We supply handling equipment to integrators who build surface-mount lines. Between the loaders, printers and ovens of such lines, people still push circuit board magazines about on trolleys. Our customers want a driverless vehicle that follows magnetic tape on the floor, carries one magazine at a time, and passes it sideways to and from their stations with its own conveyor. The stations have two transfer levels, so it must also lift.

The stations, tape and magazines exist already. A magazine is 460 mm wide across the transfer direction, 400 to 535 mm long and 570 mm high. Its floor has openings, except in a lane 49 to 94 mm to either side of its middle. Stations stand on either side of the vehicle and report over an 8-bit optical link.

The vehicle works indoors among people and on floors protected against static, so charge must drain away. The ISO 3691-4 rules for driverless trucks apply, and a hand under the moving load must not be crushed. Integrators' fitters must reach the battery and electrics without taking covers off. It is a middle-priced product: cost counts, but a stopped line costs more.

| Target | Value |
|---|---|
| Yearly volume | 150 |
| Payload, magazine included | 100 kg |
| Transfer heights | 300 and 1000 mm |
| Change of level | 20 s at most |
| Travel speed | 40 m/min |
| Slope; floor error under one wheel | 2 degrees; 5 mm |
| Stop for an obstacle, from full speed | within 300 mm |
| Position error at a station | 10 mm either way |
| Turning | on the spot |
| Length, width, height | 1200, 620, 1450 mm at most |
| Mass without load | 300 kg at most |
| Supply; work on one charge | 24 V; 8 h |

## Design

The low transfer level rules the layout. A conveyor with its tray needs about 90 mm, so with belts at 300 the tray's underside is at 212. I put the deck at 195. That leaves 17 mm between them, which rules out a scissor lift under the tray. The lift has to stand beside the load. I put a tower at each end of a low base, 640 mm apart: one holds the lift, the other the battery and electrics, which balance it. The body is then 1025 long, or 1075 over the bumpers.

**One column or two**

A screw in each tower would carry the tray without overhang, but the two would have to run in step, and the second would take the battery's room. I use one column and accept the moment. Payload and an estimated 35 kg of tray and carriage make 1.32 kN, 385 mm from the screw: 510 N m. Two size 25 rails with four blocks, 86 mm apart in height, take it as 510 / 0.086 / 2 = 3.0 kN a block, against a rating of 26.5 kN. The whole payload at the tray's open end adds about 1.4 kN sideways on each.

The rails lie on a 10 mm plate that is also the tower's inner wall. Alone, it would lean about 18 mm with the tray up. Two 95 mm gussets behind it bring that to about 0.3 mm. The seats for rails, bearing blocks and motor shelf are milled after welding, because welding pulls the plate.

Two 12 mm fork arms, 38 high, carry the tray. The worst case is the whole 100 kg at the tray's open end. One arm then takes 981 x 402 / 330 = 1.2 kN, half of it at the far cheek. At the weakest section, a tapped hole 476 mm from that load, this gives about 165 MPa, and the arm droops 2 mm. S235 yields at 235, so it bears that, and a real station already carries part of the magazine by then. Fatigue at the hole must still be worked out; if it fails, the arm must be higher there.

**Lift drive**

A belt hoist would drop the load if it broke. A 25 x 10 ball screw lets me put a brake on the screw itself, beyond the toothed belt from the motor. The load's torque is 1324 x 0.010 / 2π = 2.1 N m before friction; the brake holds 4. The 400 W servo gives 1.27 x 5 x 2π / 0.010 x 0.84 = 3.35 kN, and I rate the lift at 3.2. At 50 mm/s the 700 mm stroke takes 14 s. Angular contact bearings fix the screw's lower end, and its upper end floats.

**Wheels on an uneven floor**

Two driven wheels at mid-length turn the vehicle on the spot, and four castors carry the ends. Six wheels fixed to a stiff base would leave the driven pair hanging over any dip, so each driven wheel sits on a sprung arm with 10 mm of travel up and down. The arm pivots 200 mm ahead of the axle, and two springs press its tail 110 mm behind. Each is compressed 37 mm at 5.2 N/mm, so the wheel gets 2 x 192 x 310 / 200 = 595 N, and about 650 N with the unit's own weight.

Loaded, the vehicle has 360 kg. The slope takes 123 N, rolling at 2 % takes 71 N and a gentle start about 110 N: 11 N m a wheel. The 200 W servo with its 30:1 reducer gives 0.64 x 30 x 0.9 = 17 N m. Motors and wheels share one axis, and only 20 mm is left between the motors' rear ends.

Braking is harder. With the pivot 48 mm up, braking unloads a wheel by a quarter of its own force. At a friction of 0.6 the pair can hold 680 N, or about 615 N with one wheel in a 5 mm dip. Stopping at 1.5 m/s² down the slope would need 590 N. That margin is thin for a vehicle among people. I have the drives brake at 1.2 m/s² instead, which needs about 485 N and lengthens the braking from 148 to 185 mm. With 0.1 s of reaction that takes 0.66 s, so the safety controller lets the wheel brakes close after 0.8 s. Both are settings, made before the first run among people.

**Passing the magazine**

Two antistatic T5 belts run on acetal strips. At a friction of 0.2, 100 kg needs 981 x 0.2 x 0.0223 = 4.4 N m; the gearmotor is rated 8. Rollers would need a drive to each one. The guides are 464 apart and flare 13 mm at their ends, so they catch an error of 15 mm. Acetal grows, so each strip and guide is held at one point and slides in slots elsewhere.

At each open end a spring-raised pin lifts a finger whose tab stands 7 mm above the belts. The tabs are 540 apart, for the longest magazine, and still lie inside the body's width. They and the sensors stand 80 and 60 mm from the conveyor's middle, under the closed lane of the magazine's floor.

**Making 150 a year**

That number pays for no press or casting tools. The frames are sawn tube and laser-cut S235 plate, welded. The covers are 1.5 mm steel, folded or rolled. Cheeks, beams, top bearing block and nut bracket are milled or sawn 6061 aluminium, shafts are turned C45, and sensor brackets are galvanised or stainless sheet. Outer steel is powder coated. Drives, reducers, wheels, castors, rails, screw, battery, sensors and safety devices are bought.

**Wiring and safety**

Under the deck, one duct takes the motors' power and encoder cables, a second the other signals. A cable chain of 63 mm radius feeds the tray. Stop buttons, bumpers, the obstacle sensors' near zones and the tray's safety edges go to a safety controller on two channels each. A stop button or bumper opens two contactors in series. Under each open side of the tray a rubber edge stands 14 mm proud; it switches in 3 mm and gives 11 more.

**Assembly and service**

The drive units are screwed under the base with their springs free, and nuts then draw the springs up. The column is built on a bench and bolted to the deck. Then follow carriage, conveyor, battery frame, electrics and covers. The screw's bearing blocks are tightened last, from the door's side, with the carriage run to each end. Behind the other door, two screws and two cables free the battery.

**Check against the brief**

- Payload: met for static strength in the sums above; the arms' fatigue is open. Half off the belts at the upper level it tips the empty vehicle with 64 N m about the castors; 439 N m hold it down, less 224 from the driven wheels' springs.
- Transfer heights: met, with 8 mm of overrun to each buffer.
- Change of level: met, 14 s.
- Speed: met, 3000 / 30 x π x 0.150 = 47 m/min, held to 40.
- Slope and floor error: met for driving; braking grip to be tested.
- Obstacle stop: to be tested. I expect 185 mm of braking and about 67 mm of reaction.
- Position error: to be tested; the guides allow 15 mm.
- Turning on the spot: met by the layout; the torque with castors turned across is to be tested.
- Size: met, 1075 long, 556 wide over the screw heads, 1315 high over the beacons.
- Mass: met, with an estimated 260 kg.
- 24 V: met. Eight hours: to be tested; 1200 Wh allows 150 W on average from a new battery run flat; the draw on a real route must be worked out.
- Magazines: met for all lengths, but a 400 mm one has 140 mm between the stops, and only belt friction holds it there: 196 N at 0.2, against 34 N on the slope.
- Stations on either side: met by belts that run both ways and an optical link on each side.
- Static: antistatic belts and a trailing strap; resistance to be tested.
- Hands under the load: to be tested. I expect the tray to stop within 9 mm of the 11. It also passes 30 mm from the battery tower's wall, and 27 from three screw heads, which are 3 mm high. A finger needs 25 mm (ISO 13854): a tray 7 mm longer would leave only 23 at the wall, while this one has 2 to spare at the heads for the column's lean and the sheet's errors. The ISO 3691-4 assessment must judge this gap.
- ISO 3691-4 as a whole: not shown. No sensor or bumper guards the sides in a turn; the assessment must settle before release whether side sensors are needed.
- Access to battery and electrics: met, through a door 399 mm wide; the panel is 380, the battery 296.
- Cost: not costed.

The weak spot in service is the skirt, which has no hatch: for a new drive wheel the vehicle must be hoisted and the whole unit taken down. That keeps the skirt closed and stiff, but a stopped line costs more. The question stays open: the buyer must say how long a wheel change may take, and the skirt may need a hatch at each wheel.

design.py (build123d, millimetres) builds the pieces and their assembly, and ends with product, the parts list, where each made piece names the folder of its shop programs. Its other words: bodies: what moves as one, the first standing still; joins: how the copies of a body hold; joints: a tree, each at 0 in the pose drawn; stops: copies that meet at the end of a range; couples: gears, screws, belts and cables; rolls: how it runs on the floor; springs: their two ends; cables: drawn only; order: each copy with the way it comes from, and how far; show: about six seconds of the product at work; along: threaded on before the wire is fixed; bends: pressed aside as the other moves; carries: the load of its use; yearly: how many are made in a year; spec: the ratings, loads, sizes and flows of such a product; drives: what moves each axis; tools: tool points with their payload; unit: two parts of one bought reducer or screw. Part 1 of 5:

FILE: design.py
"""SMT magazine conveyor AGV: differential drive, ball screw lift and a twin-belt conveyor between two towers.

X runs along travel, with the lift tower at +X; the conveyor runs along Y. What stands at both ends, or on both
sides, is drawn once at +X or +Y and turned half round; only the two drive units mirror each other.
"""

import math
from collections import defaultdict

from build123d import *


# ---------------------------------------------------------------- body
LENGTH, WIDTH, HEIGHT = 1025, 550, 1255  # without bumpers and beacons
END, SIDE = LENGTH / 2, WIDTH / 2
CORNER = 55  # radius of the four upright corners
CLEARANCE, DECK = 20, 195  # skirt's lower edge and deck's top above the floor
INNER = 320  # the towers' inner faces
FIT_UP = 0.1  # gap where a plate lies inside a skin
SKIRT_T, DECK_T, BRACKET_T, SKIN_T = 3, 8, 2, 1.5
UNDER = DECK - DECK_T
SEAM = 0.3  # root gap of a butt weld
RECESS_X, RECESS_DEPTH, RECESS_Z = 445, 14, (72, 130)
EYE_W, EYE_Z = 88, (80, 110)  # obstacle sensor's window
DOCK_X, DOCK_Z, DOCK_WINDOW = 22, 139, (28, 42)  # docking link's window
BUMPER_L, BUMPER_H, BUMPER_D, BUMPER_Z = 480, 38, 25, 44
BUMPER_STUDS, BUMPER_LEAD = (-180, -60, 60, 180), 110

# ---------------------------------------------------------------- base frame
TUBE_H, TUBE_W, TUBE_WALL, TUBE_R = 70, 30, 3, 4
TUBE_Z = UNDER - TUBE_H  # the tubes' underside
CROSS_X, CROSS_L, LONG_Y = (325, 425), 540, 103
LONG_L, LONG_H = 2 * CROSS_X[0] - TUBE_W, 60  # the wheel motors swing under the long tubes
LONG_Z = UNDER - LONG_H
DUCT_Y, DUCT_L, DUCT_W, DUCT_H, DUCT_LIP = 44, 580, 49, 42, 16
DUCT_SCREWS = [(x, side * (DUCT_W + DUCT_LIP + 2) / 2) for x in (-260, 260) for side in (-1, 1)]
DUCT_EXITS, DUCT_EXIT = (-190, 0, 190), (70, 28)
WAY_D, WAY_Z = 34, 163  # cable ways through the cross tubes
RISER, RISER_D = (375, 168), 44  # cable ways through the deck
CASTOR, CASTOR_D, CASTOR_W, CASTOR_TRAIL = (375, 200), 75, 32, 28
CASTOR_PLATE, CASTOR_BOLTS, PAD = (85, 100, 5), (60, 80), (130, 110, 8)
CASTOR_H = TUBE_Z - PAD[2]
NOSE_X, NOSE_W, NOSE_SCREW_Y, NOSE_LOW = CROSS_X[1] + TUBE_W / 2, 150, 60, 25
EYE, EYE_AT, EYE_SCREWS = (53, 92, 42), 98, [(y, 97) for y in (-30, 30)]  # obstacle sensor: size, height of its middle
TAPE, TAPE_SCREWS = (17, 165, 50), [(y, 60) for y in (-50, 50)]  # magnetic tape sensor
DOCK, DOCK_BACK, DOCK_SCREW_Y, DOCK_PITCH = (32, 22, 46), 248, 234, 16  # optical docking link
READER_X, READER, READER_Z, READER_PITCH, STRAP_X = -245, (80, 80, 24), 62, 40, 245

# ---------------------------------------------------------------- drive units
WHEEL_D, WHEEL_W, TRACK = 150, 50, 420
WHEEL_Y = (TRACK - WHEEL_W) / 2  # inner face
AXLE_Z = WHEEL_D / 2
PIVOT_X, PIVOT_Z, PIVOT_D, WHEEL_TRAVEL = 200, 48, 16, 10  # both pivots lie ahead and low, so that traction loads both wheels alike, and little
SWING = round(math.degrees(math.asin(WHEEL_TRAVEL / PIVOT_X)), 1)
ARM_Y, ARM_T, ARM_H = 168, 12, 100  # swing arm: inner face, thickness, height
HANGER_Y, HANGER_T = (150, 214), 8  # inner faces
HANGER_PLATE, HANGER_BOLTS = (90, 120, 8), (60, 96)  # each pair of hangers stands on a plate that is screwed and dowelled under the deck
DOWEL_PLAY = 0.3  # in the deck, the inner dowel's hole is reamed and locates; the outer one's takes up the error of their distance
HANGER_PLATE_Y, HANGER_TOP = (sum(HANGER_Y) + HANGER_T) / 2, UNDER - HANGER_PLATE[2]
BUSH, BUSH_PRESS, PIVOT_PLAY = (22, 16, 28, 3), 0.05, 0.8  # outside, length, flange and its thickness; s7 in H7; end play between the hangers
BOSS_D, BOSS_L = 34, HANGER_Y[1] - HANGER_Y[0] - HANGER_T - 2 * BUSH[3] - PIVOT_PLAY
BOSS_Y = (HANGER_Y[0] + HANGER_T + HANGER_Y[1] - BOSS_L) / 2
PIN_L, PIN_HEAD = HANGER_Y[1] + HANGER_T - HANGER_Y[0] + PIVOT_PLAY, (22, 4)
WHEEL_RATIO, DRUM_D, DRUM_L, DRUM_FLANGE, DRUM_PCD = 30, 64, 49, (90, 8), 79  # wheel reducer: pilot, length ahead of its flange, flange
OUTPUT_D, OUTPUT_Z, OUTPUT_PCD, DOWEL = 40, 55, 31.5, (5, 12)  # its output flange, ISO 9409-1-31.5-7-M5
RIM_D, WEB_T, WEB_PILOT = 126, 7, 3
SPRING_X, SPRING_Y, SEAT, SEAT_SLOT = -110, (198, 231), (40, 82, 8), (15, 11)
SEAT_Y = ARM_Y - 2 + SEAT[1] / 2
SPRING_WIRE, SPRING_D, SPRING_COILS, SPRING_FREE = 3.2, 25, 20, 145  # 5.2 N a mm, 190 N as fitted: 650 N on each wheel, half the empty vehicle on both
SPRING_L = UNDER - AXLE_Z - SEAT[2] / 2
ROD_D, ROD_STEM, ROD_END, ROD_RELIEF, DROOP_WASHER = 16, 10, 30, (6.2, 2), (24, 2)  # the thread reaches past the free spring, its seat and the washer
BUMP, DROOP = (round((PIVOT_X - SPRING_X + d / 2) * math.sin(math.radians(SWING)), 1) for d in (ROD_D, DROOP_WASHER[0]))  # up to the shoulder; down to the washer
ROD_GUIDE, ROD_TAIL = SPRING_L - BUMP, BUMP + SEAT[2] + DROOP

# 60 mm servo flange: pilot 50, bolt circle 70, shaft 14; 60 mm planetary reducer: pilot 40, bolt circle 52
SERVO, SERVO_PILOT, SERVO_PCD, SERVO_SHAFT, SERVO_FLANGE, SERVO_KEY_Z = 60, 50, 70, 14, 8, 18
WHEEL_MOTOR_L, LIFT_MOTOR_L = 140, 165
REDUCER_PILOT, REDUCER_PCD, REDUCER_SHOULDER, REDUCER_REACH, REDUCER_KEY_Z = 40, 52, 5, 35, 20
WHEEL_REDUCER_L, LIFT_REDUCER_L = 18, 80  # from the mounting face back to the motor

# ---------------------------------------------------------------- lift
LOW, HIGH, OVERRUN = 300, 1000, 8  # belt top at the two docking levels; buffers beyond them
STROKE = HIGH - LOW
PLATE_T = 10
BACK = INNER + PLATE_T
SKIN_GAP, SKIN_PAD_D, SKIN_HOLE = 2, 16, 5.5  # the covers clear their frames, bear on a pad at each screw, and have room round it
FRAME_Y = SIDE - SKIN_T - SKIN_GAP  # the frames' outer faces
RAIL_Y, RAIL_L, RAIL_PITCH, RAIL_SEAT = 215, 940, 60, 3
RAIL_W, RAIL_H, BLOCK_W, BLOCK_L, BLOCK_H, BLOCK_HOLES = 23, 22, 48, 84, 40, 35  # size 25 profile rail
RAIL_X, RAIL_Z = INNER + RAIL_SEAT, DECK + 1 + RAIL_L / 2
BLOCK_X, FACING = RAIL_X - BLOCK_H, 1  # the blocks' faces; depth of the other seats that are milled after welding
RAIL_HOLES = [RAIL_Z + (k - 7.5) * RAIL_PITCH for k in range(16)]
SEAT_W, SEAT_TOP, SEAT_R = RAIL_W + 2, RAIL_Z + RAIL_L / 2 + 12, 10  # each rail lies against its seat's inner shoulder
SAFE_GAP = 25  # ISO 13854: what the blocks leave to the deck and to the sensors, even on the buffers
BLOCK_STEEL, BLOCK_PITCH = 58, 86
BLOCK_FOOT = DECK + SAFE_GAP + OVERRUN  # the lower blocks' lower ends
BLOCK_Z = (BLOCK_FOOT + BLOCK_L / 2, BLOCK_FOOT + BLOCK_L / 2 + BLOCK_PITCH)
SWITCH, SWITCH_PITCH, HOME = (20, 31, 9), 24, 36  # flat enough to leave a finger's room behind the carriage plate as well; the home point over the lower level
SWITCH_Y = RAIL_Y - BLOCK_W / 2 - SAFE_GAP - SWITCH[0] / 2
# each sensor sits where an end of a block passes: half way to the lower buffer, at the home point, at the upper level, half way to the upper buffer
SWITCH_AT = [(-SWITCH_Y, BLOCK_FOOT - OVERRUN / 2), (-SWITCH_Y, BLOCK_FOOT + HOME),  # away from the cable chain
             (SWITCH_Y, BLOCK_FOOT + STROKE), (SWITCH_Y, BLOCK_Z[1] + BLOCK_L / 2 + STROKE + OVERRUN / 2)]
CLAMP_HOLES = [(y, z) for y in (-251, 251) for z in (215, 1075)]  # hold the plate on the mill
SLOT_W, SLOT_Z = 30, (295, 1095)
BRUSH_L, BRUSH_HOLDER, BRUSH_TAPE = 710, (8, 3), 3  # two strips close the slot, on foam tape that lets them grow
GUSSET, GUSSET_TOP, SHACKLE_Z, SHACKLE_D = (95, 5), 1200, 1140, 20
FOOT, FOOT_BOLTS = (136, 79, 8), [(x, y) for x in (-46, 55) for y in (-27, -5)]
FOOT_AT, FOOT_TOP = (BACK + FOOT[0] / 2, FRAME_Y - FOOT[1] / 2), DECK + FOOT[2]
SCREW_X, SCREW_D, LEAD, JOURNAL, DRIVE_END = 375, 25, 10, 20, 17
SHOULDER_Z, THREAD_L, JOURNAL_L, DRIVE_END_L, TOP_JOURNAL_L = 282, 835, 53, 27.5, 16
NUT_Z, NUT_D, NUT_L, NUT_FLANGE, NUT_PCD = 306, 40, 85, (62, 48, 12), 51  # DIN 69051 flanged nut
NUT_BOLTS = [(NUT_PCD / 2 * math.sin(math.radians(a)), NUT_PCD / 2 * math.cos(math.radians(a))) for a in (0, 45, 135, 180, 225, 315)]
NUT_BRACKET, NUT_BRACKET_R, NECK_W, NECK_BOLTS = (54, 72, 54), 11, 24, (17, 41)
NUT_BRACKET_Z = NUT_Z + NUT_FLANGE[2]
SHELF_T, SHELF_Z, SHELF_X, SHELF_W, SHELF_SCREWS = 12, 230, 425, 92, (-28, 0, 28)  # carries the lift's motor
SHELF_SEAT = (SHELF_W + 14, SHELF_T + 4)
BELT_WAY = 60  # the hole in the deck through which the lift's belt is changed
HOUSING_W, HOUSING_X, HOUSING_SEAT = 90, BACK - FACING - SCREW_X, (104, 2, 7)  # both bearing blocks: width, back; their seats' width, spare height and radius
CAP_D, CAP_T, CAP_PCD = 80, 6, 62
HOUSING_Z = SHELF_Z + SHELF_T
HOUSING_L, SCREW_SPACER_L = SHOULDER_Z - HOUSING_Z, 12
HOUSING_BOLT_Y, HOUSING_BOLT_Z = 35, (10, 30)  # the upper block has the lower row only
BUFFER = (38, 27, NUT_Z - OVERRUN - SHOULDER_Z - CAP_T)
TOP_HOUSING_Z, TOP_HOUSING_L = NUT_Z + NUT_L + STROKE + OVERRUN + BUFFER[2], 30
TOP_FLOOR = 7  # under the floating bearing's seat; the upper buffer bears on it
BRAKE_D, BRAKE_L, BRAKE_PCD, BRAKE_BORE, BRAKE_HUB, BRAKE_DISC = 87, 42.3, 72, 14, (24, 18), (62, 6)  # 4 N m, on the screw's upper end
BRAKE_Z, BRAKE_FLANGE, ENCODER = TOP_HOUSING_Z + TOP_HOUSING_L, 6, (46, 16)
LIFT_MOTOR_Y, LIFT_RATIO, LIFT_TEETH, LIFT_BELT_Z, LIFT_BELT_W = 100, 5, 30, 219, 15
LIFT_PULLEY = (33, 8, 51, 1.5, 17)  # hub and its length, flange and its thickness, face
MOTOR_PLATE, MOTOR_PLATE_BOLTS = (72, 100, 6), [(x, y) for x in (-24, 24) for y in (-38, 38)]
CHAIN, CHAIN_R, CHAIN_L = (27, 15), 63, 600  # the cable chain that hangs between lift plate and carriage
CHAIN_MOVING, CHAIN_END_L, CHAIN_SCREW = (38, 310), 30, 12.5  # Y and Z of its end on the carriage
CHAIN_FIXED = (CHAIN_MOVING[0] + 2 * CHAIN_R, 690)
CHAIN_BEND_Z = (CHAIN_FIXED[1] + CHAIN_MOVING[1] + math.pi * CHAIN_R - CHAIN_L) / 2  # the centre of its bend at the lower level
CHAIN_OUT, CHAIN_IN = (CHAIN_FIXED[0], 765), (-38, 236)  # where its cables pass the lift plate and the carriage
STRIP_AT = (130, 860)  # the lift tower's terminal strip

# ---------------------------------------------------------------- tray and conveyor
TRAY_X, TRAY_W, TRAY_Z, TRAY_RIM, EAR_Z = (-290, BLOCK_X - 1), 530, 212, 292, 325  # its end wall leaves a finger's room to the plain tower's screw heads
TRAY_T, TRAY_NOTCH, TRAY_LIP = 2, (-268, 240), 20
FLOOR_Z = TRAY_Z + TRAY_T
CARRIAGE_T, CARRIAGE_TOP = 12, 382
CARRIAGE_BACK = BLOCK_X + FACING
CARRIAGE_X = CARRIAGE_BACK - CARRIAGE_T
CARRIAGE_SEATS = {-RAIL_Y: BLOCK_W + 4, 0: NECK_W + 6, RAIL_Y: BLOCK_W + 4}  # middle and width
CARRIAGE_CLAMPS = [(y, 230) for y in (-110, 110)]  # hold the plate on the mill
CHAIN_X = (INNER + CARRIAGE_BACK) / 2
CHAIN_FOOT = INNER - CHAIN_X - CHAIN[0] / 2
EDGE, EDGE_X, EDGE_Y, EDGE_LEAD_X = (553, 18, 28), -1.5, 243, 186.5  # safety edges under the tray's open sides
EDGE_PROUD, EDGE_PLAY = 14, 1  # each stands in a channel
EDGE_Z, EDGE_SLOT = TRAY_Z - EDGE_PROUD + EDGE[2], (EDGE[0] + 2 * EDGE_PLAY, EDGE[1] + 2 * EDGE_PLAY)
BLOCK_SCREWS = [(s * RAIL_Y + a * BLOCK_HOLES / 2, z + b * BLOCK_HOLES / 2) for s in (-1, 1) for z in BLOCK_Z for a in (-1, 1) for b in (-1, 1)]
FORK_Y, FORK_T, FORK_TOP, FORK_TIP, HEEL = 165, 12, 252, -265, (238, 320)  # the pan's lip passes the tips from below
PAN_SCREWS, FORK_WAY = (-200, 40, 190), (-132, 233, 20)
TRIM_W, TRIM_T, TRIM_X, TRIM_SCREWS = 28, 3, -280, [98 * k for k in range(-2, 3)]
MIDDLE, GUIDE_GAP = -10, 464  # the conveyor's centre line; room between the guides
CHEEK_X = GUIDE_GAP / 2  # like the next sizes in X, from the centre line
BELT_X, BELT_W, BELT_SPAN, BELT_TEETH, BELT_PITCH, PULLEY_W = 217, 25, 475, 28, 5, 28
T5 = (21.85, 1, 1.2, 2.65, 1.8)  # the pulley's tip radius; the belt's back, and its tooth's depth, root and tip
HTD = (23.3, 1.75, 2.05, 3.3, 1.6)
PULLEY_X = BELT_X - PULLEY_W / 2
SHAFT_Y, SHAFT_Z, SHAFT_D, SHAFT_END = BELT_SPAN / 2, LOW - T5[0] - T5[1], 16, 12
CHEEK_T, CHEEK_L, CHEEK_H, IDLER_SLOT, HOLD_DOWN, NOTCH_W = 12, 524, 50, (17, 9), (11, 7), FORK_T + 2
CHEEK_Z, CHEEK_BEVEL = LOW - 3, 2  # a magazine that comes in low or aside passes over the cheeks
BEAM, STRIP, BEAM_SCREWS = (30, 420, 25), (4.5, 6), (-110, 0, 110)
STRIP_FIXED, STRIP_SLOTS, STRIP_GROWTH, STRIP_RECESS = 30, (-190, 190), 1, (8, 2.5)  # a wear strip is held at one point, and grows along two slots
STRIP_Z = LOW - T5[1] - T5[2] - STRIP[0]
BEAM_Z, STRIP_CHANNEL = STRIP_Z - BEAM[2] / 2, BELT_W + 0.6
GUIDE_W, GUIDE_H, GUIDE_FLARE = 18, 28, (13, 70)  # the flares catch 15 to either side; the vehicle stops within 10
GUIDE_SCREWS, GUIDE_SINK = (-185, -62, 62, 185), (8.5, 8.2)
SLEEVE, SLEEVE_HOLE = (4.3, 6, 20), 6.2  # steel sleeves stand 0.2 over the counterbores' floors and take the screws' pull
GUIDE_FIXED, GUIDE_GROWTH = GUIDE_SCREWS[1], 0.75  # a guide is held at one sleeve, and grows along slots at the others
COVER_W, COVER_T, COVER_Z, POST_X, POST_L = 398, 2.5, 297, (-170, 110), 40
POST_Z = COVER_Z - COVER_T - POST_L
NIP_Y = 256  # from here outward the cover's four tongues fill the nips, under 5 from the belts
BELT_MODULE, BELT_GEAR_TEETH, BELT_FACE, BELT_HUB, BELT_BACKLASH = 1, 30, 12, (26, 10), 0.06
BELT_MOTOR, BELT_MOTOR_D, BELT_MOTOR_L = (SHAFT_Y - 24, SHAFT_Z - 18), 42, 130
BELT_MOTOR_PILOT, BELT_MOTOR_PCD, BELT_MOTOR_SHAFT = 25, 35, 10
SOCKET, SOCKET_THREAD, ELBOW = (17, 14), 8, (21, 26, 34)  # M17 socket in the gearmotor's rear; its angled plug: diameter, reach to the elbow and beyond it
BELT_PLATE_X, BELT_PLATE_T, BELT_PLATE_BOLTS, BELT_PLATE_HOLE = 156, 6, (148, 178), 7  # the holes leave 1 all round their screws
BELT_GEAR_X, GEAR_SEAT = BELT_PLATE_X + BELT_PLATE_T + 3, 14
STEADY_X = BELT_PLATE_X + BELT_PLATE_T - 5  # the bearing by which the gearmotor's plate rides on the cross shaft
BELT_SPACER_L = CHEEK_X - BEAM[0] - BELT_PLATE_X - BELT_PLATE_T
STOP_X, PHOTO_X = MIDDLE - 80, MIDDLE - 60  # stops and sensors lie in the lane between the windows of the magazine's floor
BRIDGE_X, BRIDGE_W, BRIDGE_T, PHOTO_Y, PHOTO_TAIL = MIDDLE - 73, 50, 10, (-253, -30, 253), 17
STOP_Y, STOP_STROKE, STOP_PITCH, STOP_D, STOP_FLANGE, STOP_STEM = 210, 10, 22, 10, (30, 4), (15, 19)
STOP_GAP, FINGER_W, FINGER_T, FINGER_TAB, FINGER_PLAY = 540, 20, 3, 4, 1  # the stops' tabs shut in a magazine of 535, and stay inside the vehicle's width
FINGER_Z = LOW - FINGER_PLAY - STOP_STROKE - FINGER_T  # drawn in, a finger clears the cross shaft; raised, only its tab stands over the belts
BOX, BOX_PITCH, BOX_Y, PORT_PITCH = (30, 130, 20), 118, 55, 16  # the tray's distribution box

# ---------------------------------------------------------------- tower covers
CAP_BREAK, CAP_SLOPE, CAP_R = 382, 14, 100  # where the cap starts to fall, by how much, and the bend's radius
INNER_CORNER = 20  # the plain tower's inner corners
SKIN_SCREW_X, LIFT_SCREW_Z, PLAIN_SCREW_Z = 408, (250, 435, 580, 840, 1100), (445, 630)
STAY_Y, STAY_Z = (-150, 0, 150), 1022  # three screws in the plain tower's inner wall
BEACON_X, BEACON_D, BEACON_H, LENS_CAP = 353, 56, (28, 32), 9
LENS_THREAD = (50, 6)
BUTTON_DOWN, BUTTON_Y, BUTTON_HOLE = 80, 222, 22.3  # down the cap's slope; IEC 60947-5-1 panel hole
DOOR_W, DOOR_Z, DOOR_GAP, DOOR_D = 399, (198, 1160), 2.5, 14
HINGE_IN, HINGE_Z, LUG_T, LUG_HOLE, HINGE_PLAY, DOOR_OPEN = 8, (330, 1030), 5, 5.2, 0.3, 105
HINGE = (END - HINGE_IN, DOOR_W / 2 - HINGE_IN)
KEEPER_Y, KEEPER_Z, KEEPER_LIP = -207, (230, 1130), 19
SEAL, SEAL_GAP = (10, 3), 2  # the foam strip on the keeper, and what the shut door leaves of it
CAM_GRIP = DOOR_D + SEAL_GAP + BRACKET_T
LOCK_Y, LOCK_Z, LOCK_PLATE, LOCK_CUT = -155, 675, (28, 88), (22, 80)
LOCK_DEEP, SPINDLE_DOWN, LOCK_SCREWS, CAM_L, CAM_T = 15.5, 24, (10, 30), 44, 3
SCREEN_Z, SCREEN, SCREEN_GLASS, SCREEN_CUT = 1050, (228, 152), (156, 92), (215, 139)
SCREEN_CLAMP_Y, SCREEN_CLAMP_IN = 75, 16
PLAQUE_Z, PLAQUE, PLAQUE_SCREWS = 902, (268, 96, 3), [(y, z) for y in (-72, 72) for z in (-39, 39)]
PLAQUE_WINDOW = (120, 56)  # lets the radio's antenna see out
DOOR_STOP = (150, 988)
CAP_MUSHROOM, DOOR_MUSHROOM = (40, 19), (32, 9)  # diameter, and height over the collar
STOP_LEGEND, START_LEGEND, LEGEND_T = 60, (46, 30), 0.8
INLET_Y, KEY_Y, INLET_Z = 60, -60, 1192  # charge inlet and key switch over the plain door

# ---------------------------------------------------------------- plain tower's frame and the electrics
UPRIGHT_X, UPRIGHT_TOP, CROSSBAR_Z = -390, 1170, (505, STAY_Z)
UPRIGHT_L, CROSSBAR_L = UPRIGHT_TOP - FOOT_TOP, 2 * (FRAME_Y - TUBE_W)
CROSSBAR_X = UPRIGHT_X + (TUBE_H - TUBE_W) / 2
STAY_X = CROSSBAR_X + TUBE_W / 2
STAY_L = -INNER - SKIN_T - SKIN_GAP - STAY_X
PANEL_X, PANEL, PANEL_Z, PANEL_SCREW_Y = CROSSBAR_X - TUBE_W / 2, (380, 670, 4), 810, 170
BATTERY_X, BATTERY, STRAP_W, STRAP_SCREW_Y = -415, (150, 296, 250), 30, 168
BATTERY_POSTS, POST_COLLAR, HANDLE_X, HANDLE = [(-45, y) for y in (110, -110)], 22, -35, (16, 130, 36)  # plus, minus
CUSHION, CUSHION_GAP = (25, 280, 6), 4  # foam under the strap
# devices: place on the panel (u to the right as seen through the door, v up), and half the pitch of their two screws
FUSE, ISOLATOR, CONTACTORS = (-140, -215, 36), (-55, -215, 38), [(u, -215, 38) for u in (40, 125)]
SERVO_DRIVES, BELT_DRIVE = [(u, -55, 70) for u in (-136, -34, 68)], (156, -55, 48)
RESISTOR, SOUNDER = (-138, 225, 62), (-95, 292, 30)
JUNCTION, JUNCTION_H, JUNCTION_ROWS, JUNCTION_PITCH = (130, 215, 52), 24, 12, 7
DEVICE_FOOT, FUSE_H, CONTACTOR_H = 3, 38, 76
DIN_RAIL, DIN_L, DIN_H = (0, 95), 360, 7.5  # EN 60715 rail 35 x 7.5
DIN_DEVICES = {"Converter": (-150, 52, 90, 64), "Safety controller": (-88, 67.5, 99, 90), "Brake relays": (-38, 27, 80, 58), "Terminals": (20, 84, 60, 42),
               "Precharge relay": (74, 18, 80, 58), "Link module": (110, 48, 90, 58), "Radio": (152, 30, 90, 70)}  # place, size
BOARD, BOARD_AT, BOARD_HOLES, BOARD_POST = (160, 100, 1.6), (0, 215), [(u, v) for u in (-75, 75) for v in (-45, 45)], 10
PLUGS = {"supply": (-62, -42), "outputs": (-35, -42), "can": (-6, -42), "serial": (14, -42), "radio": (34, -42), "inputs 1": (-22, 42), "inputs 2": (22, 42)}  # on the board

# ---------------------------------------------------------------- the load
MAGAZINE, MAGAZINE_Y, MAGAZINE_WALL, MAGAZINE_SLOTS = (460, 400, 570), -60, -22, 50

# ---------------------------------------------------------------- standard parts
PITCH = {3: 0.5, 4: 0.7, 5: 0.8, 6: 1, 8: 1.25, 10: 1.5}
CLEAR = {3: 3.4, 4: 4.5, 5: 5.5, 6: 6.6, 8: 9, 10: 11}  # ISO 273 medium
HEAD = {3: 5.5, 4: 7, 5: 8.5, 6: 10, 8: 13, 10: 16}
SOCKET_AF = {3: 2.5, 4: 3, 5: 4, 6: 5, 8: 6, 10: 8}
RIVET_NUT, RIVET_SLEEVE = {4: (6.1, 8.4, 11), 5: (7.1, 9.4, 13)}, 4.5  # hole, countersunk head, length; the sleeve ahead of the thread
WASHER_T = {4: 0.8, 6: 1.6, 8: 1.6, 10: 2}  # ISO 7089
LOCK_WASHER = {4: (4.3, 7, 0.5), 6: (6.4, 10, 0.7), 8: (8.4, 13, 0.8)}  # ribbed and conical, under screws of short grip; drawn pressed flat
END_WASHER_T = 2  # ISO 7094
WAVE_WASHER = (3.2, 7, 0.5)  # DIN 137 M3
BEARINGS = {"6001": (12, 28, 8), "6004": (20, 42, 12), "6802": (15, 24, 5), "6900": (10, 22, 6), "7204": (20, 47, 14)}
KEYWAY = {3: (1.8, 1.4), 4: (2.5, 1.8), 5: (3, 2.3)}  # DIN 6885 depths in shaft and hub, by the key's width
GROOVE = {10: (9.6, 1.1), 16: (15.2, 1.1), 20: (19, 1.3)}  # DIN 471, by shaft
SEAT_FIT, PRESS_FIT, SLIP_FIT, RUN_FIT = 0.01, 0.02, 0.02, 0.04  # a bearing's journal is k5, its housing N7; a hub's seat g6; a bush's pin f7

X, Y, Z = Vector(1, 0, 0), Vector(0, 1, 0), Vector(0, 0, 1)
UP, DOWN = (Align.CENTER, Align.CENTER, Align.MIN), (Align.CENTER, Align.CENTER, Align.MAX)
BOTH = (-1, 1)


# ================================================================ features
def aim(at, z=Z, x=None):
    """A place at a point, with its Z axis along z."""
    z = Vector(z)
    return Location(Plane(at, x or (Y if abs(z.X) > 0.9 else X), z))


def ring_of(pcd, count=4, start=45):
    return [(pcd / 2 * math.cos(a), pcd / 2 * math.sin(a)) for a in (math.radians(start + 360 * k / count) for k in range(count))]


def level(points, z=0):
    return [(x, y, z) for x, y in points]


def grid_of(across, along):
    return [(a * across / 2, b * along / 2) for a in BOTH for b in BOTH]


def block(xs, ys, zs, mode=Mode.ADD):
    """A box between two values on each axis."""
    with Locations(tuple((a + b) / 2 for a, b in (xs, ys, zs))):
        Box(*(abs(b - a) for a, b in (xs, ys, zs)), mode=mode)


def bosses(d, points, way, length):
    """Cylinders that stand on the points and reach along way."""
    with Locations(*[aim(p, way) for p in points]):
        Cylinder(d / 2, length, align=UP)


def holes(d, points, out, depth):
    """Plain holes, or threads that go through, from a face that looks along out."""
    with Locations(*[aim(p, out) for p in points]):
        Cylinder(d / 2, depth, align=DOWN, mode=Mode.SUBTRACT)


def tapped(d, points, out, depth):
    """Blind threads, drilled three pitches deeper."""
    core, drilled = d - PITCH[d], depth + 3 * PITCH[d]
    holes(d, points, out, depth)
    holes(core, points, out, drilled)
    with Locations(*[aim(Vector(p) - out * drilled, -out) for p in points]):
        Cone(core / 2, 0, core / 2 / math.tan(math.radians(59)), align=UP, mode=Mode.SUBTRACT)


def sunk(d, points, out, depth):
    """Holes for ISO 10642 countersunk screws."""
    holes(CLEAR[d], points, out, depth)
    with Locations(*[aim(p, -out) for p in points]):
        Cone(1.12 * d, 0, 1.12 * d, align=UP, mode=Mode.SUBTRACT)


def slots(width, play, points):
    """Slots along Y, each longer than a round hole by play either way."""
    with BuildSketch() as cuts:
        with Locations(*points):
            SlotCenterToCenter(2 * play, width, rotation=90)
    return cuts.sketch


def rivet_seats(d, points, out, depth):
    """Countersunk holes for rivet nuts, in walls too thin for a thread."""
    hole, head, _ = RIVET_NUT[d]
    holes(hole, points, out, depth)
    with Locations(*[aim(p, -out) for p in points]):
        Cone(head / 2, 0, head / 2, align=UP, mode=Mode.SUBTRACT)


def shaft_keyway(width, length, z, d):
    """A closed keyway on the +X side of a shaft along Z."""
    with Locations(aim((d / 2 - KEYWAY[width][0], 0, z), X, Z)):
        add(make_key(width, length), mode=Mode.SUBTRACT)


def hub_keyway(width, d, zs):
    block((0, d / 2 + KEYWAY[width][1]), (-width / 2, width / 2), zs, Mode.SUBTRACT)


def bent(line, t, radii=None):
    """Section of a bent sheet. The metal lies left of the line; the inside radii are one thickness unless given."""
    line = [Vector(p) for p in line]
    runs = [(b - a).normalized() for a, b in zip(line, line[1:])]
    lefts = [Z.cross(run) for run in runs]
    far = [p + (a + b) * t / (1 + a.dot(b)) for p, a, b in zip(line, lefts[:1] + lefts, lefts + lefts[-1:])]
    with BuildSketch() as section:
        Polygon(*line, *far[::-1], align=None)
        for k, r in enumerate(radii or [t] * (len(line) - 2), 1):
            inside, outside = (far[k], line[k]) if runs[k - 1].cross(runs[k]).Z > 0 else (line[k], far[k])
            fillet(section.vertices().sort_by_distance(inside)[0], r)
            fillet(section.vertices().sort_by_distance(outside)[0], r + t)
    return section.sketch


def turned(*steps, bore=0, lead=0.5):
    """Half section of a round piece along Z, from (diameter, length) steps; its outer end edges have a lead-in."""
    outline, z = [(bore / 2, 0)], 0
    for d, length in steps:
        outline += [(d / 2, z), (d / 2, z + length)]
        z += length
    with BuildSketch(Plane.XZ) as section:
        Polygon(*outline, (bore / 2, z), align=None)
        if lead:
            chamfer([section.vertices().sort_by_distance(p)[0] for p in (outline[1], outline[-1])], lead)
    return section.sketch


def lead_in(d, z, way, size=0.5):
    """Chamfers the mouth of a bore along Z."""
    with Locations(aim((0, 0, z), -way)):
        Cone(d / 2 + size, d / 2, size, align=UP, mode=Mode.SUBTRACT)


def gear_outline(module, teeth, backlash):
    """Involute teeth of 20 degrees, one of them on +X."""
    pitch_r, angle = module * teeth / 2, math.radians(20)
    base_r, tip_r, root_r = pitch_r * math.cos(angle), pitch_r + module, pitch_r - 1.25 * module
    involute = lambda r: math.tan(a := math.acos(min(base_r / r, 1))) - a
    half = lambda r: (math.pi * module / 2 - backlash) / (2 * pitch_r) + involute(pitch_r) - involute(r)
    at = lambda r, a: (r * math.cos(a), r * math.sin(a))
    radii, step = [root_r + (tip_r - root_r) * k / 5 for k in range(6)], 2 * math.pi / teeth
    edges = []
    for a in (k * step for k in range(teeth)):
        edges += [Edge.make_spline([Vector(at(r, a - half(r))) for r in radii]),
                  Edge.make_three_point_arc(*(at(tip_r, a + s * half(tip_r)) for s in (-1, 0, 1))),
                  Edge.make_spline([Vector(at(r, a + half(r))) for r in radii[::-1]]),
                  Edge.make_three_point_arc(at(root_r, a + half(root_r)), at(root_r, a + step / 2), at(root_r, a + step - half(root_r)))]
    return Face(Wire(edges))


def box_tube(length, high=TUBE_H):
    """The frames' rectangular tube along Z, its long side along X."""
    with BuildPart() as tube:
        with BuildSketch():
            RectangleRounded(high, TUBE_W, TUBE_R)
            RectangleRounded(high - 2 * TUBE_WALL, TUBE_W - 2 * TUBE_WALL, TUBE_R - TUBE_WALL, mode=Mode.SUBTRACT)
        extrude(amount=length / 2, both=True)
    return tube.part


def hat(width, depth, lip, t):
    """Section of a channel that hangs by its two lips under y = 0."""
    half = width / 2
    return bent([(-half - lip, -t), (-half, -t), (-half, -depth), (half, -depth), (half, -t), (half + lip, -t)], t)


def spur_gear(module, teeth, backlash, steps, bore, key):
    """A keyed gear along Z, from (diameter, length) steps; the step without a diameter has the teeth."""
    length = sum(step[1] for step in steps)
    with BuildPart() as gear:
        z = 0
        for d, long in steps:
            if d:
                bosses(d, [(0, 0, z)], Z, long)
            else:
                extrude(Pos(0, 0, z) * gear_outline(module, teeth, backlash), amount=long, dir=Z)
            z += long
        holes(bore, [(0, 0, length)], Z, length)
        lead_in(bore, 0, -Z)
        lead_in(bore, length, Z)
        hub_keyway(key, bore, (0, length))
    return gear.part


# ================================================================ skirt and bumpers
def make_skirt_half():
    """The halves are butt welded at the middle of each end, and ground flush."""
    with BuildPart() as skirt:
        with BuildSketch(Plane.XY.offset(CLEARANCE)):
            add(bent([(END, 0), (END, SIDE), (-END, SIDE), (-END, 0)], SKIRT_T, [CORNER - SKIRT_T] * 2))
        extrude(amount=DECK - CLEARANCE)
        with Locations((DOCK_X, SIDE, DOCK_Z)):
            Box(DOCK_WINDOW[0], 4 * SKIRT_T, DOCK_WINDOW[1], mode=Mode.SUBTRACT)
        for s in BOTH:
            block((s * RECESS_X, s * LENGTH), (-WIDTH, WIDTH), RECESS_Z, Mode.SUBTRACT)
            holes(CLEAR[6], [(s * END, y, BUMPER_Z) for y in BUMPER_STUDS if y > 0], s * X, SKIRT_T)
        holes(9, [(END, BUMPER_LEAD, BUMPER_Z)], X, SKIRT_T)  # the bumper's lead
    return skirt.part


def make_recess_wall():
    x, y, out, r = END - RECESS_DEPTH, SIDE - RECESS_DEPTH, SIDE - SKIRT_T - FIT_UP, CORNER - RECESS_DEPTH - BRACKET_T
    with BuildPart() as wall:
        with BuildSketch(Plane.XY.offset(RECESS_Z[0])):
            add(bent([(RECESS_X, -out), (RECESS_X, -y), (x, -y), (x, y), (RECESS_X, y), (RECESS_X, out)], BRACKET_T, [BRACKET_T, r, r, BRACKET_T]))
        extrude(amount=RECESS_Z[1] - RECESS_Z[0])
        block((RECESS_X, END), (-EYE_W / 2, EYE_W / 2), EYE_Z, Mode.SUBTRACT)
    return wall.part


def make_recess_shelf():
    with BuildPart() as shelf:
        with BuildSketch():
            for inset, mode in ((SKIRT_T + FIT_UP, Mode.ADD), (RECESS_DEPTH + BRACKET_T, Mode.SUBTRACT)):
                RectangleRounded(LENGTH - 2 * inset, WIDTH - 2 * inset, CORNER - inset, mode=mode)
            split(bisect_by=Plane.YZ.offset(RECESS_X - BRACKET_T))
        extrude(amount=BRACKET_T)
    return shelf.part


BUMPER_CAP = 12


def bumper_rail_section():
    """A dovetail, on which the rubber profile slides."""
    half = BUMPER_H / 2 - 5
    with BuildSketch(Plane.XZ) as section:
        Polygon((0, 4 - half), (5, -half), (5, half), (0, half - 4), align=None)
    return section.sketch


def make_bumper_rail():
    with BuildPart() as rail:
        extrude(bumper_rail_section(), amount=BUMPER_L / 2 - BUMPER_CAP, both=True)
        bosses(6, [(0, y, 0) for y in BUMPER_STUDS], -X, 12)
    return rail.part


def make_bumper():
    with BuildPart() as bumper:
        with BuildSketch(Plane.XZ) as section:
            Rectangle(BUMPER_D - 1, BUMPER_H - 2, align=(Align.MIN, Align.CENTER))
            fillet(section.vertices().group_by(Axis.X)[-1], 9)
            with Locations(*[(x, s * (BUMPER_H / 2 - 1)) for x in (6, 12) for s in BOTH]):
                Circle(1.2, mode=Mode.SUBTRACT)  # the folds along which it gives
        extrude(amount=BUMPER_L / 2 - BUMPER_CAP, both=True)
        extrude(bumper_rail_section(), amount=BUMPER_L / 2 - BUMPER_CAP, both=True, mode=Mode.SUBTRACT)
        for y in (BUMPER_L / 2 - BUMPER_CAP, -BUMPER_L / 2):
            with BuildSketch(Plane.XZ.offset(y)) as end:
                Rectangle(BUMPER_D, BUMPER_H, align=(Align.MIN, Align.CENTER))
                fillet(end.vertices().group_by(Axis.X)[-1], 9)
            extrude(amount=BUMPER_CAP)
    return bumper.part


# ================================================================ tower covers
SLOPE = math.radians(CAP_SLOPE)
CAP_TOP = Plane((CAP_BREAK, 0, HEIGHT), (math.cos(SLOPE), 0, -math.sin(SLOPE)), (math.sin(SLOPE), 0, math.cos(SLOPE)))


def under_cap():
    """Side view of the room under a cap."""
    top, far = HEIGHT - SKIN_T - FIT_UP, END + 10
    x = CAP_BREAK - (SKIN_T + FIT_UP) * math.tan(SLOPE / 2)
    with BuildSketch(Plane.XZ) as room:
        Polygon((0, 0), (far, 0), (far, top - (far - x) * math.tan(SLOPE)), (x, top), (0, top), align=None)
        fillet(room.vertices().sort_by_distance((x, top))[0], CAP_R - FIT_UP)
    return room.sketch


def shell(line, radii, screw_z):
    """A tower's wall, rolled along a line in plan, with the door's opening."""
    with BuildPart() as wall:
        with BuildSketch(Plane.XY.offset(DECK)):
            add(bent(line, SKIN_T, [r - SKIN_T for r in radii]))
        extrude(amount=HEIGHT - DECK)
        extrude(under_cap(), amount=WIDTH, both=True, mode=Mode.INTERSECT)
        block((END - 2 * SKIN_T, END), (-DOOR_W / 2 - DOOR_GAP, DOOR_W / 2 + DOOR_GAP), (DECK, DOOR_Z[1] + DOOR_GAP), Mode.SUBTRACT)
        for s in BOTH:
            holes(SKIN_HOLE, [(SKIN_SCREW_X, s * SIDE, z) for z in screw_z], s * Y, SKIN_T)
    return wall.part


def make_lift_shell():
    return shell([(INNER, -SIDE), (END, -SIDE), (END, SIDE), (INNER, SIDE)], [CORNER] * 2, LIFT_SCREW_Z)


def make_plain_shell():
    line = [(END, SEAM / 2), (END, SIDE), (INNER, SIDE), (INNER, -SIDE), (END, -SIDE), (END, -SEAM / 2)]  # the seam lies over the door
    with BuildPart() as wall:
        add(shell(line, [CORNER, INNER_CORNER, INNER_CORNER, CORNER], PLAIN_SCREW_Z))
        holes(SKIN_HOLE, [(INNER, y, STAY_Z) for y in STAY_Y], -X, SKIN_T)
        holes(BUTTON_HOLE, [(END, y, INLET_Z) for y in (INLET_Y, KEY_Y)], X, SKIN_T)
    return wall.part


def make_skin_pad():
    """The cover rides up its bevel."""
    with BuildPart() as pad:
        Cone(SKIN_PAD_D / 2, SKIN_PAD_D / 2 - SKIN_GAP, SKIN_GAP, align=UP)
        holes(CLEAR[4], [(0, 0, 0)], -Z, SKIN_GAP)
    return pad.part


def cap(inner_corner):
    """Level at the beacon, falling to the end; its round corners follow the shell's."""
    run, r = (END - CAP_BREAK) / math.cos(SLOPE), CORNER / math.cos(SLOPE)
    tip = CAP_TOP.from_local_coords((run, 0))
    with BuildPart() as top:
        with BuildSketch(Plane.XZ):
            add(bent([(tip.X, tip.Z), (CAP_BREAK, HEIGHT), (INNER, HEIGHT)], SKIN_T, [CAP_R]))
        extrude(amount=SIDE, both=True)
        with BuildSketch(CAP_TOP):
            with Locations(*[(run - r / 2, s * (SIDE - CORNER / 2)) for s in BOTH]):
                Rectangle(r, CORNER)
            with Locations(*[(run - r, s * (SIDE - CORNER)) for s in BOTH]):
                Ellipse(r, CORNER, mode=Mode.SUBTRACT)
            with Locations(*[(BUTTON_DOWN, s * BUTTON_Y) for s in BOTH]):
                Circle(BUTTON_HOLE / 2)
        extrude(amount=-SKIN_T, mode=Mode.SUBTRACT)
        if inner_corner:
            fillet(top.edges().filter_by(Axis.Z).group_by(Axis.X)[0], inner_corner)
        holes(BUTTON_HOLE, [(BEACON_X, 0, HEIGHT)], Z, SKIN_T)
    return top.part


def make_lift_cap():
    return cap(0)


def make_plain_cap():
    return cap(INNER_CORNER)


def door():
    """A pan with its face on x = 0 and the floor on z = 0."""
    half, r = DOOR_W / 2, 2 * SKIN_T
    with BuildPart() as pan:
        with BuildSketch(Plane.XY.offset(DOOR_Z[0] + r)):
            add(bent([(-DOOR_D, -half), (0, -half), (0, half), (-DOOR_D, half)], SKIN_T))
        extrude(amount=DOOR_Z[1] - DOOR_Z[0] - 2 * r)
        with BuildSketch(Plane.XZ):
            add(bent([(-DOOR_D, DOOR_Z[0]), (0, DOOR_Z[0]), (0, DOOR_Z[1]), (-DOOR_D, DOOR_Z[1])], SKIN_T))
        extrude(amount=half - r, both=True)
        for z in HINGE_Z:  # the frame's lugs reach in here
            block((-DOOR_D, 0), (half - r, half), (z - 3, z + LUG_T + 3), Mode.SUBTRACT)
        with Locations((0, LOCK_Y, LOCK_Z)):
            Box(4 * SKIN_T, *LOCK_CUT, mode=Mode.SUBTRACT)
    return pan.part


def make_plain_door():
    return door()


def make_screen_door():
    with BuildPart() as pan:
        add(door())
        with BuildSketch(Plane.YZ):
            with Locations((0, SCREEN_Z)):
                Rectangle(*SCREEN_CUT)
            with Locations((0, PLAQUE_Z)):
                RectangleRounded(*PLAQUE_WINDOW, 6)
        extrude(amount=-SKIN_T, mode=Mode.SUBTRACT)
        holes(CLEAR[3], [(0, y, PLAQUE_Z + z) for y, z in PLAQUE_SCREWS], X, SKIN_T)
        holes(BUTTON_HOLE, [(0, *DOOR_STOP)], X, SKIN_T)
    return pan.part


def make_frame_lug():
    """Reaches round the door's flange to the hinge pin, from behind."""
    wall = HINGE_IN - SKIN_T
    with BuildPart() as lug:
        with BuildSketch() as outline:
            Polygon((0, -5.5), (0, 2), (-14, 2), (-14, 13), (wall, 13), (wall, 50), (-24, 50), (-24, -5.5), align=None)
            fillet(outline.vertices().filter_by_position(Axis.X, -25, -13), 3)
            with Locations((-HINGE[0], -HINGE[1])):
                RectangleRounded(LENGTH - 2 * SKIN_T, WIDTH - 2 * SKIN_T, CORNER - SKIN_T, mode=Mode.INTERSECT)
            Circle(5.5)
        extrude(amount=LUG_T)
        holes(LUG_HOLE, [(0, 0, LUG_T)], Z, LUG_T)
    return lug.part


def make_door_lug():
    with BuildPart() as lug:
        with BuildSketch() as outline:
            Polygon((-6, -22), (HINGE_IN - SKIN_T, -22), (HINGE_IN - SKIN_T, 6), (-6, 6), align=None)
            fillet(outline.vertices().group_by(Axis.X)[0], 4)
        extrude(amount=LUG_T)
        holes(LUG_HOLE, [(0, 0, LUG_T)], Z, LUG_T)
    return lug.part


def make_hinge_pin():
    with BuildPart() as pin:
        revolve(turned((5, 2), (4, 0.75), (5, 2 * (LUG_T + HINGE_PLAY)), (8, 2), lead=0.4), Axis.Z)
    return pin.part


def make_door_keeper():
    """The door closes on the foam on its lip, and the lock's cam grips behind."""
    back = -CAM_GRIP
    with BuildPart() as keeper:
        with BuildSketch():
            add(bent([(back, KEEPER_LIP), (back, 0), (-SKIN_T, 0)], BRACKET_T))
        extrude(amount=KEEPER_Z[1] - KEEPER_Z[0])
    return keeper.part


def make_door_seal():
    with BuildPart() as seal:
        Box(SEAL[1], SEAL[0], KEEPER_Z[1] - KEEPER_Z[0], align=(Align.MIN, Align.CENTER, Align.MIN))
    return seal.part


def make_lock():
    """Flush cabinet lock; the door's face is z = 0 and Y points up."""
    with BuildPart() as lock:
        with BuildSketch():
            RectangleRounded(*LOCK_PLATE, 2)
        extrude(amount=3)
        chamfer(lock.edges().group_by(Axis.Z)[-1], 0.8)
        Box(LOCK_CUT[0] - 0.4, LOCK_CUT[1] - 0.4, LOCK_DEEP, align=DOWN)
        block((-9, 9), (-38, 38), (0, 3), Mode.SUBTRACT)  # the handle's bed
        holes(10.1, [(0, -SPINDLE_DOWN, 0)], Z, LOCK_DEEP)
        holes(4, [(0, v, -LOCK_DEEP) for v in LOCK_SCREWS], -Z, 9)
    return lock.part


def make_lock_handle():
    """The round key plug that turns the cam, with its square end."""
    with BuildPart() as handle:
        bosses(16, [(0, 0, 0.1)], Z, 3)
        bosses(10, [(0, 0, 0.1)], -Z, CAM_GRIP + 0.1)
        Box(7, 7, CAM_GRIP + CAM_T - 0.2, align=DOWN)
        block((-0.8, 0.8), (-4, 4), (1, 4), Mode.SUBTRACT)
        holes(4, [(0, 0, -CAM_GRIP - CAM_T)], -Z, 12)
    return handle.part


def make_lock_flap():
    """The finger flap that lies flush above the key plug."""
    with BuildPart() as flap:
        block((-8.7, 8.7), (9 - SPINDLE_DOWN, 37.7), (0, 3.2))
        chamfer(flap.edges().group_by(Axis.Z)[-1], 0.6)
    return flap.part


def make_lock_clamp():
    half, back = LOCK_CUT[0] / 2 + 2 + SKIN_T, -LOCK_DEEP - SKIN_T
    with BuildPart() as clamp:
        with BuildSketch(Plane.XZ.offset(-sum(LOCK_SCREWS) / 2)):
            add(bent([(-half, -SKIN_T), (-half, back), (half, back), (half, -SKIN_T)], SKIN_T))
        extrude(amount=17, both=True)
        holes(CLEAR[4], [(0, v, back) for v in LOCK_SCREWS], -Z, SKIN_T)
    return clamp.part


def make_lock_cam():
    with BuildPart() as cam:
        with BuildSketch():
            with Locations((9 - (CAM_L + 9) / 2, 0)):
                RectangleRounded(CAM_L + 9, 18, 6)
            Rectangle(7.2, 7.2, mode=Mode.SUBTRACT)
        extrude(amount=CAM_T)
        chamfer(cam.faces().sort_by(Axis.Z)[-1].outer_wire().edges(), CAM_T / 2)  # draws the door in
    return cam.part


def make_screen():
    """7 inch touch panel; the door's face is z = 0."""
    with BuildPart() as screen:
        with BuildSketch():
            RectangleRounded(*SCREEN, 4)
        extrude(amount=6)
        chamfer(screen.edges().group_by(Axis.Z)[-1], 1.5)
        Box(SCREEN_CUT[0] - 1, SCREEN_CUT[1] - 1, 32, align=DOWN)
        with Locations((0, 0, 6)):
            Box(*SCREEN_GLASS, 2, align=DOWN, mode=Mode.SUBTRACT)
        with Locations(*[(u, v, -SCREEN_CLAMP_IN) for u, v in grid_of(2 * SCREEN_CLAMP_Y, SCREEN_CUT[1] - 1)]):
            Box(10.2, 8.2, 4, mode=Mode.SUBTRACT)  # the clamps hook in here
        block((20, 70), (-50, -35), (-38, -32))  # supply and RS-485 sockets
    return screen.part


def make_screen_glass():
    with BuildPart() as glass:
        with Locations((0, 0, 4)):
            Box(*SCREEN_GLASS, 1, align=UP)
    return glass.part

def make_screen_clamp():
    with BuildPart() as clamp:
        block((-5, 5), (-4, 0), (-2, 2))
        block((-5, 5), (0, 10), (-2, 6))
        holes(4, [(0, 5.5, 6)], Z, 8)
    return clamp.part


def make_plaque():
    with BuildPart() as plaque:
        with BuildSketch():
            RectangleRounded(*PLAQUE[:2], 5)
        extrude(amount=PLAQUE[2])
        holes(CLEAR[3], [(u, v, PLAQUE[2]) for u, v in PLAQUE_SCREWS], Z, PLAQUE[2])
    return plaque.part


def make_antenna():
    with BuildPart() as antenna:
        Box(90, 22, 3, align=DOWN)
        bosses(6, [(35, 0, -3)], -Z, 5)
    return antenna.part


def make_stop_body():
    with BuildPart() as body:
        Cylinder(14.5, 12, align=UP)
        chamfer(body.edges().sort_by(Axis.Z)[-1], 1.5)
        Cylinder(11, 14, align=DOWN)
    return body.part


def make_stop_head(d, high):
    top = 12 + high
    with BuildPart() as head:
        with BuildSketch(Plane.XZ) as section:
            Polygon((0, 12), (14, 12), (14.5, 12 + 0.4 * (high - 7)), (d / 2, top - 7), (d / 2, top - 2), (0, top), align=None)
            fillet(section.vertices().sort_by_distance((d / 2, top - 2))[0], 2.5)
        revolve(axis=Axis.Z)
    return head.part


def make_start_body():
    with BuildPart() as body:
        Cylinder(14.5, 11, align=UP)
        chamfer(body.edges().sort_by(Axis.Z)[-1], 1.5)
        Cylinder(11, 14, align=DOWN)
        holes(22.5, [(0, 0, 11)], Z, 4)
    return body.part


def make_start_head():
    with BuildPart() as head:
        bosses(22.2, [(0, 0, 7)], Z, 5)
        fillet(head.edges().sort_by(Axis.Z)[-1], 1)
    return head.part


def make_stop_legend():
    with BuildPart() as plate:
        Cylinder(STOP_LEGEND / 2, LEGEND_T, align=UP)
        holes(BUTTON_HOLE, [(0, 0, 0)], -Z, LEGEND_T)
    return plate.part


def make_start_legend():
    """Its tab points up the cap's slope."""
    long, wide = START_LEGEND
    with BuildPart() as plate:
        with BuildSketch():
            with Locations(((wide - long) / 2, 0)):
                RectangleRounded(long, wide, 2)
            Circle(BUTTON_HOLE / 2, mode=Mode.SUBTRACT)
        extrude(amount=LEGEND_T)
    return plate.part


KEY_TANG = (12, 6, 20)


def make_key_switch():
    """Drawn without its key."""
    with BuildPart() as body:
        Cylinder(14.5, 9, align=UP)
        chamfer(body.edges().sort_by(Axis.Z)[-1], 1.5)
        bosses(19, [(0, 0, 9)], Z, 1)
        Cylinder(11, 14, align=DOWN)
        Box(*KEY_TANG, align=DOWN)  # clocks the contact block
        block((-1, 1), (-4, 4), (3, 10), Mode.SUBTRACT)
    return body.part


def make_key_contacts():
    with BuildPart() as contacts:
        add(make_contact_block())
        Box(*KEY_TANG, align=DOWN, mode=Mode.SUBTRACT)
    return contacts.part


INLET_DEEP = 30


def make_charge_inlet():
    """Sunk contacts: two for the charge and two for the pilot loop."""
    with BuildPart() as inlet:
        Cylinder(16, 3, align=UP)
        Cylinder(13, 14, align=UP)
        Cylinder(11, 14, align=DOWN)
        Cylinder(9.5, INLET_DEEP, align=DOWN)
        holes(4.5, level(ring_of(12), 14), Z, 12)
        block((-1.5, 1.5), (10.5, 13), (3, 14), Mode.SUBTRACT)  # keyway for the plug
    return inlet.part


def make_button_nut():
    with BuildPart() as nut:
        with BuildSketch():
            Circle(14.5)
            with PolarLocations(14.5, 8):
                Circle(1.2, mode=Mode.SUBTRACT)
            Circle(11, mode=Mode.SUBTRACT)
        extrude(amount=-6)
    return nut.part


def make_contact_block():
    """Clips on a button's barrel; two contacts with screw terminals."""
    with BuildPart() as contacts:
        block((-15, 15), (-15, 15), (-20, -10))
        for s in BOTH:
            block((s * 0.3, s * 10), (-19, 19), (-46, -20))
        holes(22, [(0, 0, -10)], Z, 4)
        holes(6, [(u, v, -46) for u, v in grid_of(10.3, 28)], -Z, 3)
    return contacts.part


def make_beacon_base():
    with BuildPart() as base:
        Cylinder(BEACON_D / 2, BEACON_H[0], align=UP)
        Cylinder(11, 14, align=DOWN)
        block((BEACON_D / 2 - 5, BEACON_D), (-10, 10), (3, 10), Mode.SUBTRACT)  # the buzzer's mouth
        holes(LENS_THREAD[0], [(0, 0, BEACON_H[0])], Z, LENS_THREAD[1] + 1)
    return base.part


def make_beacon_lens():
    with BuildPart() as lens:
        bosses(BEACON_D, [(0, 0, BEACON_H[0])], Z, BEACON_H[1])
        fillet(lens.edges().sort_by(Axis.Z)[-1], 5)
        with BuildSketch(Plane.XY.offset(sum(BEACON_H) - LENS_CAP)):  # the seam of its cap
            Circle(BEACON_D / 2 + 1)
            Circle(BEACON_D / 2 - 0.6, mode=Mode.SUBTRACT)
        extrude(amount=0.8, mode=Mode.SUBTRACT)
        bosses(LENS_THREAD[0], [(0, 0, BEACON_H[0])], -Z, LENS_THREAD[1])
    return lens.part


# ================================================================ tray
def make_tray_pan():
    half, r = TRAY_W / 2, 2 * TRAY_T
    with BuildPart() as pan:
        with BuildSketch(Plane.YZ.offset(TRAY_X[0] + r)):
            add(bent([(-half, EAR_Z), (-half, TRAY_Z), (half, TRAY_Z), (half, EAR_Z)], TRAY_T))
        extrude(amount=TRAY_X[1] - TRAY_X[0] - r)
        with BuildSketch(Plane.XZ):
            add(bent([(TRAY_X[0] + TRAY_LIP, EAR_Z), (TRAY_X[0], EAR_Z), (TRAY_X[0], TRAY_Z), (0, TRAY_Z)], TRAY_T))
        extrude(amount=half - r, both=True)
        for s in BOTH:  # the long walls run on to close the corners
            block((TRAY_X[0], TRAY_X[0] + r), (s * half, s * (half - TRAY_T)), (TRAY_Z + r + TRAY_T, EAR_Z))
        block(TRAY_NOTCH, (-TRAY_W, TRAY_W), (TRAY_RIM, EAR_Z), Mode.SUBTRACT)
        holes(CLEAR[6], [(x, s * FORK_Y, TRAY_Z) for x in PAN_SCREWS for s in BOTH], -Z, TRAY_T)
        with Locations(*[(EDGE_X, s * EDGE_Y, TRAY_Z) for s in BOTH]):
            Box(*EDGE_SLOT, TRAY_T, align=UP, mode=Mode.SUBTRACT)
        with Locations((STOP_X, 0, FINGER_Z - FINGER_PLAY / 2)):  # each stop's finger reaches through a notch, which keeps it from turning
            Box(FINGER_W + 2 * FINGER_PLAY, 2 * TRAY_W, EAR_Z, align=UP, mode=Mode.SUBTRACT)
        rivet_seats(4, [(TRIM_X, y, EAR_Z) for y in TRIM_SCREWS], Z, TRAY_T)
    return pan.part


def make_edge_channel():
    """Stitch welded from below over a slot in the pan's floor; the edge sticks under its web, on z = 0."""
    half, foot = EDGE_SLOT[1] / 2, FLOOR_Z - EDGE_Z
    with BuildPart() as channel:
        with BuildSketch(Plane.YZ):
            add(bent([(-half, foot), (-half, 0), (half, 0), (half, foot)], TRAY_T))
        extrude(amount=EDGE_SLOT[0] / 2, both=True)
        holes(CLEAR[8], [(s * EDGE_LEAD_X, 0, 0) for s in BOTH], -Z, TRAY_T)
    return channel.part


def make_safety_edge():
    """A deep rubber profile with its contact in the tip; the necks of its two leads reach up through the channel."""
    with BuildPart() as edge:
        Box(*EDGE, align=DOWN)
        fillet(edge.edges().filter_by(Axis.X).group_by(Axis.Z)[0], 7)
        chamfer(edge.edges().filter_by(Axis.X).group_by(Axis.Z)[-1], 1)
        bosses(8, [(s * EDGE_LEAD_X, 0, 0) for s in BOTH], Z, 2 * TRAY_T)
    return edge.part


def make_tray_trim():
    with BuildPart() as trim:
        with BuildSketch():
            with Locations((TRAY_X[0] + TRIM_W / 2 - TRIM_X, 0)):
                RectangleRounded(TRIM_W, TRAY_W - 4, 3)
        extrude(amount=TRIM_T)
        holes(CLEAR[4], [(0, y, TRIM_T) for y in TRIM_SCREWS], Z, TRIM_T)
    return trim.part


def make_tray_cover():
    with BuildPart() as cover:
        with BuildSketch():
            with Locations((MIDDLE, 0)):
                Rectangle(COVER_W, TRAY_W)
                with GridLocations(0, TRAY_W / 2 + NIP_Y, 1, 2):
                    RectangleRounded(GUIDE_GAP - 2, TRAY_W / 2 - NIP_Y, 2)
            with Locations(*[(STOP_X, s * TRAY_W / 2) for s in BOTH]):  # the stops' fingers rise through these slots
                Rectangle(FINGER_W + 2 * FINGER_PLAY, TRAY_W - 2 * STOP_Y + FINGER_W + 2 * FINGER_PLAY, mode=Mode.SUBTRACT)
        extrude(amount=-COVER_T)
        sunk(3, [(x, s * FORK_Y, 0) for x in POST_X for s in BOTH], Z, COVER_T)
        holes(11, [(PHOTO_X, y, 0) for y in PHOTO_Y], Z, COVER_T)
    return cover.part


def guide_slots():
    return slots(SLEEVE_HOLE, GUIDE_GROWTH, [(CHEEK_T / 2, y) for y in GUIDE_SCREWS if y != GUIDE_FIXED])


def make_guide():
    """Its guiding face is x = 0, flared at both ends."""
    (back, along), half = GUIDE_FLARE, CHEEK_L / 2
    with BuildPart() as guide:
        with BuildSketch():
            Polygon((0, along - half), (back, -half), (GUIDE_W, -half), (GUIDE_W, half), (back, half), (0, half - along), align=None)
        extrude(amount=GUIDE_H)
        holes(SLEEVE_HOLE, [(CHEEK_T / 2, GUIDE_FIXED, GUIDE_H)], Z, GUIDE_H)
        extrude(guide_slots(), amount=GUIDE_H, mode=Mode.SUBTRACT)
        holes(GUIDE_SINK[0], [(CHEEK_T / 2, y, GUIDE_H) for y in GUIDE_SCREWS], Z, GUIDE_SINK[1])
    return guide.part


# ================================================================ the magazine that it carries
def magazine_plate():
    """Top or bottom plate, with its rim toward +Z."""
    width, length, _ = MAGAZINE
    with BuildPart() as plate:
        Box(width, length, 12, align=UP)
        block((4 - width / 2, width / 2 - 4), (4 - length / 2, length / 2 - 4), (4, 12), Mode.SUBTRACT)
        with BuildSketch():
            with GridLocations(254, 154, 2, 2):
                RectangleRounded(66, 58, 5)
            with Locations(*[(0, y) for y in (-95, -52, 52, 95)]):
                RectangleRounded(98, 22, 4)
            with Locations((-142, -23), (142, 23)):
                RectangleRounded(36, 14, 3)
        extrude(amount=4, mode=Mode.SUBTRACT)
    return plate.part
